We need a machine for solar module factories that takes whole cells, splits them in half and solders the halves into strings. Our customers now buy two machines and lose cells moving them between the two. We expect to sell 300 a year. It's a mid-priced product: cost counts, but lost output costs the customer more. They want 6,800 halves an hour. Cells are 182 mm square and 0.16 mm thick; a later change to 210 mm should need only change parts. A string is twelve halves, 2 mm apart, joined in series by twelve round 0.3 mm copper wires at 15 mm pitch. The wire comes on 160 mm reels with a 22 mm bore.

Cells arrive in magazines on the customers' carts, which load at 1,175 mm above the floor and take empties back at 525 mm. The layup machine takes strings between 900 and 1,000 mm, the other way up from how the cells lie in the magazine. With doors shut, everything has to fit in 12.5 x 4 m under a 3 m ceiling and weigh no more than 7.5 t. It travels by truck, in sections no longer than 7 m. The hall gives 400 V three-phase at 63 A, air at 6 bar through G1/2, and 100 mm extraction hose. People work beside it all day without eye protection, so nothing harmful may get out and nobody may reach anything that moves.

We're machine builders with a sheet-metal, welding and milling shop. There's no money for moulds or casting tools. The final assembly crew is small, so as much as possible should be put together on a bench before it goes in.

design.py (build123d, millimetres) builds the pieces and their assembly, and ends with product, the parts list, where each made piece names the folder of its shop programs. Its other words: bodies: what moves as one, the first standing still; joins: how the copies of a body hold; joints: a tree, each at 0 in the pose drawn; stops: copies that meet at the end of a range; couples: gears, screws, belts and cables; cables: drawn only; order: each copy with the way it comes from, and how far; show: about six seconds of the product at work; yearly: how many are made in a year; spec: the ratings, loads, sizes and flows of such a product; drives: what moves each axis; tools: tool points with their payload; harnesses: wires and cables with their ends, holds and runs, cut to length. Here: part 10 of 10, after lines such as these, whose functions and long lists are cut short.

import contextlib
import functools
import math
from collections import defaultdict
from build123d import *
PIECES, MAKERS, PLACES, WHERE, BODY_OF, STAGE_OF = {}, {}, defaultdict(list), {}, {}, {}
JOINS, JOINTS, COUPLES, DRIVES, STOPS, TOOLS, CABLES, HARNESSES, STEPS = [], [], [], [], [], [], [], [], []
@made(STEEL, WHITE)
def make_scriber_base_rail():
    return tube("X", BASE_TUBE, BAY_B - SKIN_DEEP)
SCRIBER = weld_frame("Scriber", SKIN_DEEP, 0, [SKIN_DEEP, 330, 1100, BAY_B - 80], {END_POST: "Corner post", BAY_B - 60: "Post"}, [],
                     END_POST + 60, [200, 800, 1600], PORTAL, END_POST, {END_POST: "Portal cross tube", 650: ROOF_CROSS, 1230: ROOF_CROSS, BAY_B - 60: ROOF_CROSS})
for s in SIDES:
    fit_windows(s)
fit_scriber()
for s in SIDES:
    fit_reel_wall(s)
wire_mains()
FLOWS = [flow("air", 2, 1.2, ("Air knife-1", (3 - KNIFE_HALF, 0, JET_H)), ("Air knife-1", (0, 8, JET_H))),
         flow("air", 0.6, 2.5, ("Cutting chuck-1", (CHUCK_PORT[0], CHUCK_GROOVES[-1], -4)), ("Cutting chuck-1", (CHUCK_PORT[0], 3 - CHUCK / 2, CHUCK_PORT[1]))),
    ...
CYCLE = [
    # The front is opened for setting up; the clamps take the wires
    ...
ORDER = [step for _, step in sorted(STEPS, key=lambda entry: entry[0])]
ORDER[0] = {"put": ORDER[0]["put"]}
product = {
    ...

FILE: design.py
    "pieces": {name: PIECES[name] for name in PLACES},
    "bodies": {body: [copy for copy in BODY_OF if BODY_OF[copy] == body] for body in dict.fromkeys(BODY_OF.values())},
    "joins": JOINS, "joints": JOINTS, "stops": STOPS, "couples": COUPLES, "drives": DRIVES, "tools": TOOLS,
    # Supplies
    #   Mains 400 V 3N PE, 44 A, 30 kW: 5x16 through the supply grommet and the main switch to the main breaker 50 A; 16 mm2 bonds to the three frames.
    #   Standing bank, C10: extractor, blower and 24 V supply 1.
    #   Switched bank, after both safety contactors: a three-pole C20 for each lane's heater controller, 14 A; C10 for each heating laser, robot and servo drive, for the laser supply and for 24 V supply 2.
    #   24 V supply 1, 24 of 40 A, fuses 2 to 12: fans, safety controller, controller, bus station, computer, screens, the logic of drives and heater controllers; pump, towers and ring lights.
    #   24 V supply 2, 34 of 40 A, fuses 14 to 23: five groups of small motors, 4.2 A at most each; reel boards, valve islands.
    #   Laser supply 24 V, 15 of 20 A: the notching lasers.
    #   Air 6 bar: G1/2 on the service unit, its dump valve, PU 10x7 to each of three valve islands.
    # Loads
    #   10 servos 0.4 kW: five two-axis drives, 4x0.5 and 4x0.25 screened; the brakes of elevator and hoist, 2x0.34.   2 robots: their controllers, 3x1.5 and the robots' own cables.
    #   8 plate heaters 1.2 kW and 2 dryers 0.4 kW: zones 1 to 5 of the heater controllers, 3x0.75 PTFE and a type K pair.   8 lamps 1 kW and their fans: zones 6 to 9, 12x0.75.
    #   4 pyrometers, 4x0.14 screened: one on each lamp head to a thermocouple input of the bus station; the other, at 255 C, has the safety controller open both contactors.
    #   2 heating lasers 1.1 kW and the extractor 0.45 kW: 3x1.5.   Blower 0.85 kW: 4x1.5.   2 notching lasers 7.5 A: 2x2.5.   An armoured fibre runs to each head.
    #   Gate, power and ready of all four lasers: controller, 4x0.25 screened.   Dosing pump and level switch: bus station, 4x0.5; PU 4x2.5 to the nozzles, PU 8x6 back from the gutters.   Mist air: valve island 3, PU 4x2.5.
    #   24 reel motors and 24 dancer sensors: two reel boards, 2x0.34 and 3x0.14.   5 motor rollers, 2 stack lifts: bus station, 4x0.5: 5x0.34.
    #   2 gripper lifts 36 W with brakes: IO-Link ports of the valve islands, 3x0.34.
    #   21 air axes, chucks and cups: valve islands, PU 4x2.5 and 6x4; the transfer's ejector has a second hose for its blow-off.   Two reed switches on each air axis: the islands' inputs, 4x0.14.
    #   4 picker magnets: outputs of the valve islands; 4 hand magnets: the robots' tool flanges; 2x0.25.   2 stack eyes: bus station, 3x0.14.
    #   Vacuum, 0.1 bar: blower, hose 38, vacuum cross tube, silicone 10x7 to each hot plate.   Fume: duct under the laser bridge, hose 38, extractor.
    #   4 cameras, 2 screens: vision computer, Cat6.   Ring lights, buttons, towers: bus station, 2x0.5, 8x0.14 and 5x0.34.   2 door fans: 2x0.5.
    #   5 emergency stops, 2 bay scanners, 2 light curtains, 3 guard locks, 13 door locks in five chains, 4 sash locks, 5 cover switches: safety controller, two channels each, 4x0.34 and 5x0.34.
    #   A stop, lock, cover or scanner darkens the lasers and brakes the servos (stop category 1, 0.1 s), then takes the enable off drives and robots (3x0.34), dumps the air and opens both contactors.
    #   A light curtain does so for the scriber alone: its four lasers, drives 1 and 2, the supply group of the stack lifts, and the exhaust valve of valve island 3.
    "cables": CABLES,
    "harnesses": HARNESSES,
    "order": ORDER,
    "show": [{"move": move, "seconds": 0.65} for move in CYCLE],
    "spec": {
        "grams": 6500000,
        "size": [11050, 3070, 2675], "volts": 400, "watts": 30000, "bar": 6, "range_c": [20, 240], "flows": FLOWS,
        "hot": {copy: deg_c for name, deg_c in (("Plate heater", 140), ("Dryer plate", 60)) for copy in WHERE if copy.startswith(name)},
        "wetted": [copy for copy in WHERE if copy.startswith(("Flux bath", "Flux felt", "Mist nozzle", "Drip gutter", "Water unit"))], "meets": ["isopropanol flux", "deionised water"],
        "mates": [["Air service unit-1", "G1/2"], ["Cutting chuck-1", "cell seat 182"], ["Magazine-1", "cell nest 183"], ["Reel mandrel-1", "spool bore 22"], ["Exhaust stub-1", "duct spigot 100"]],
    },
}
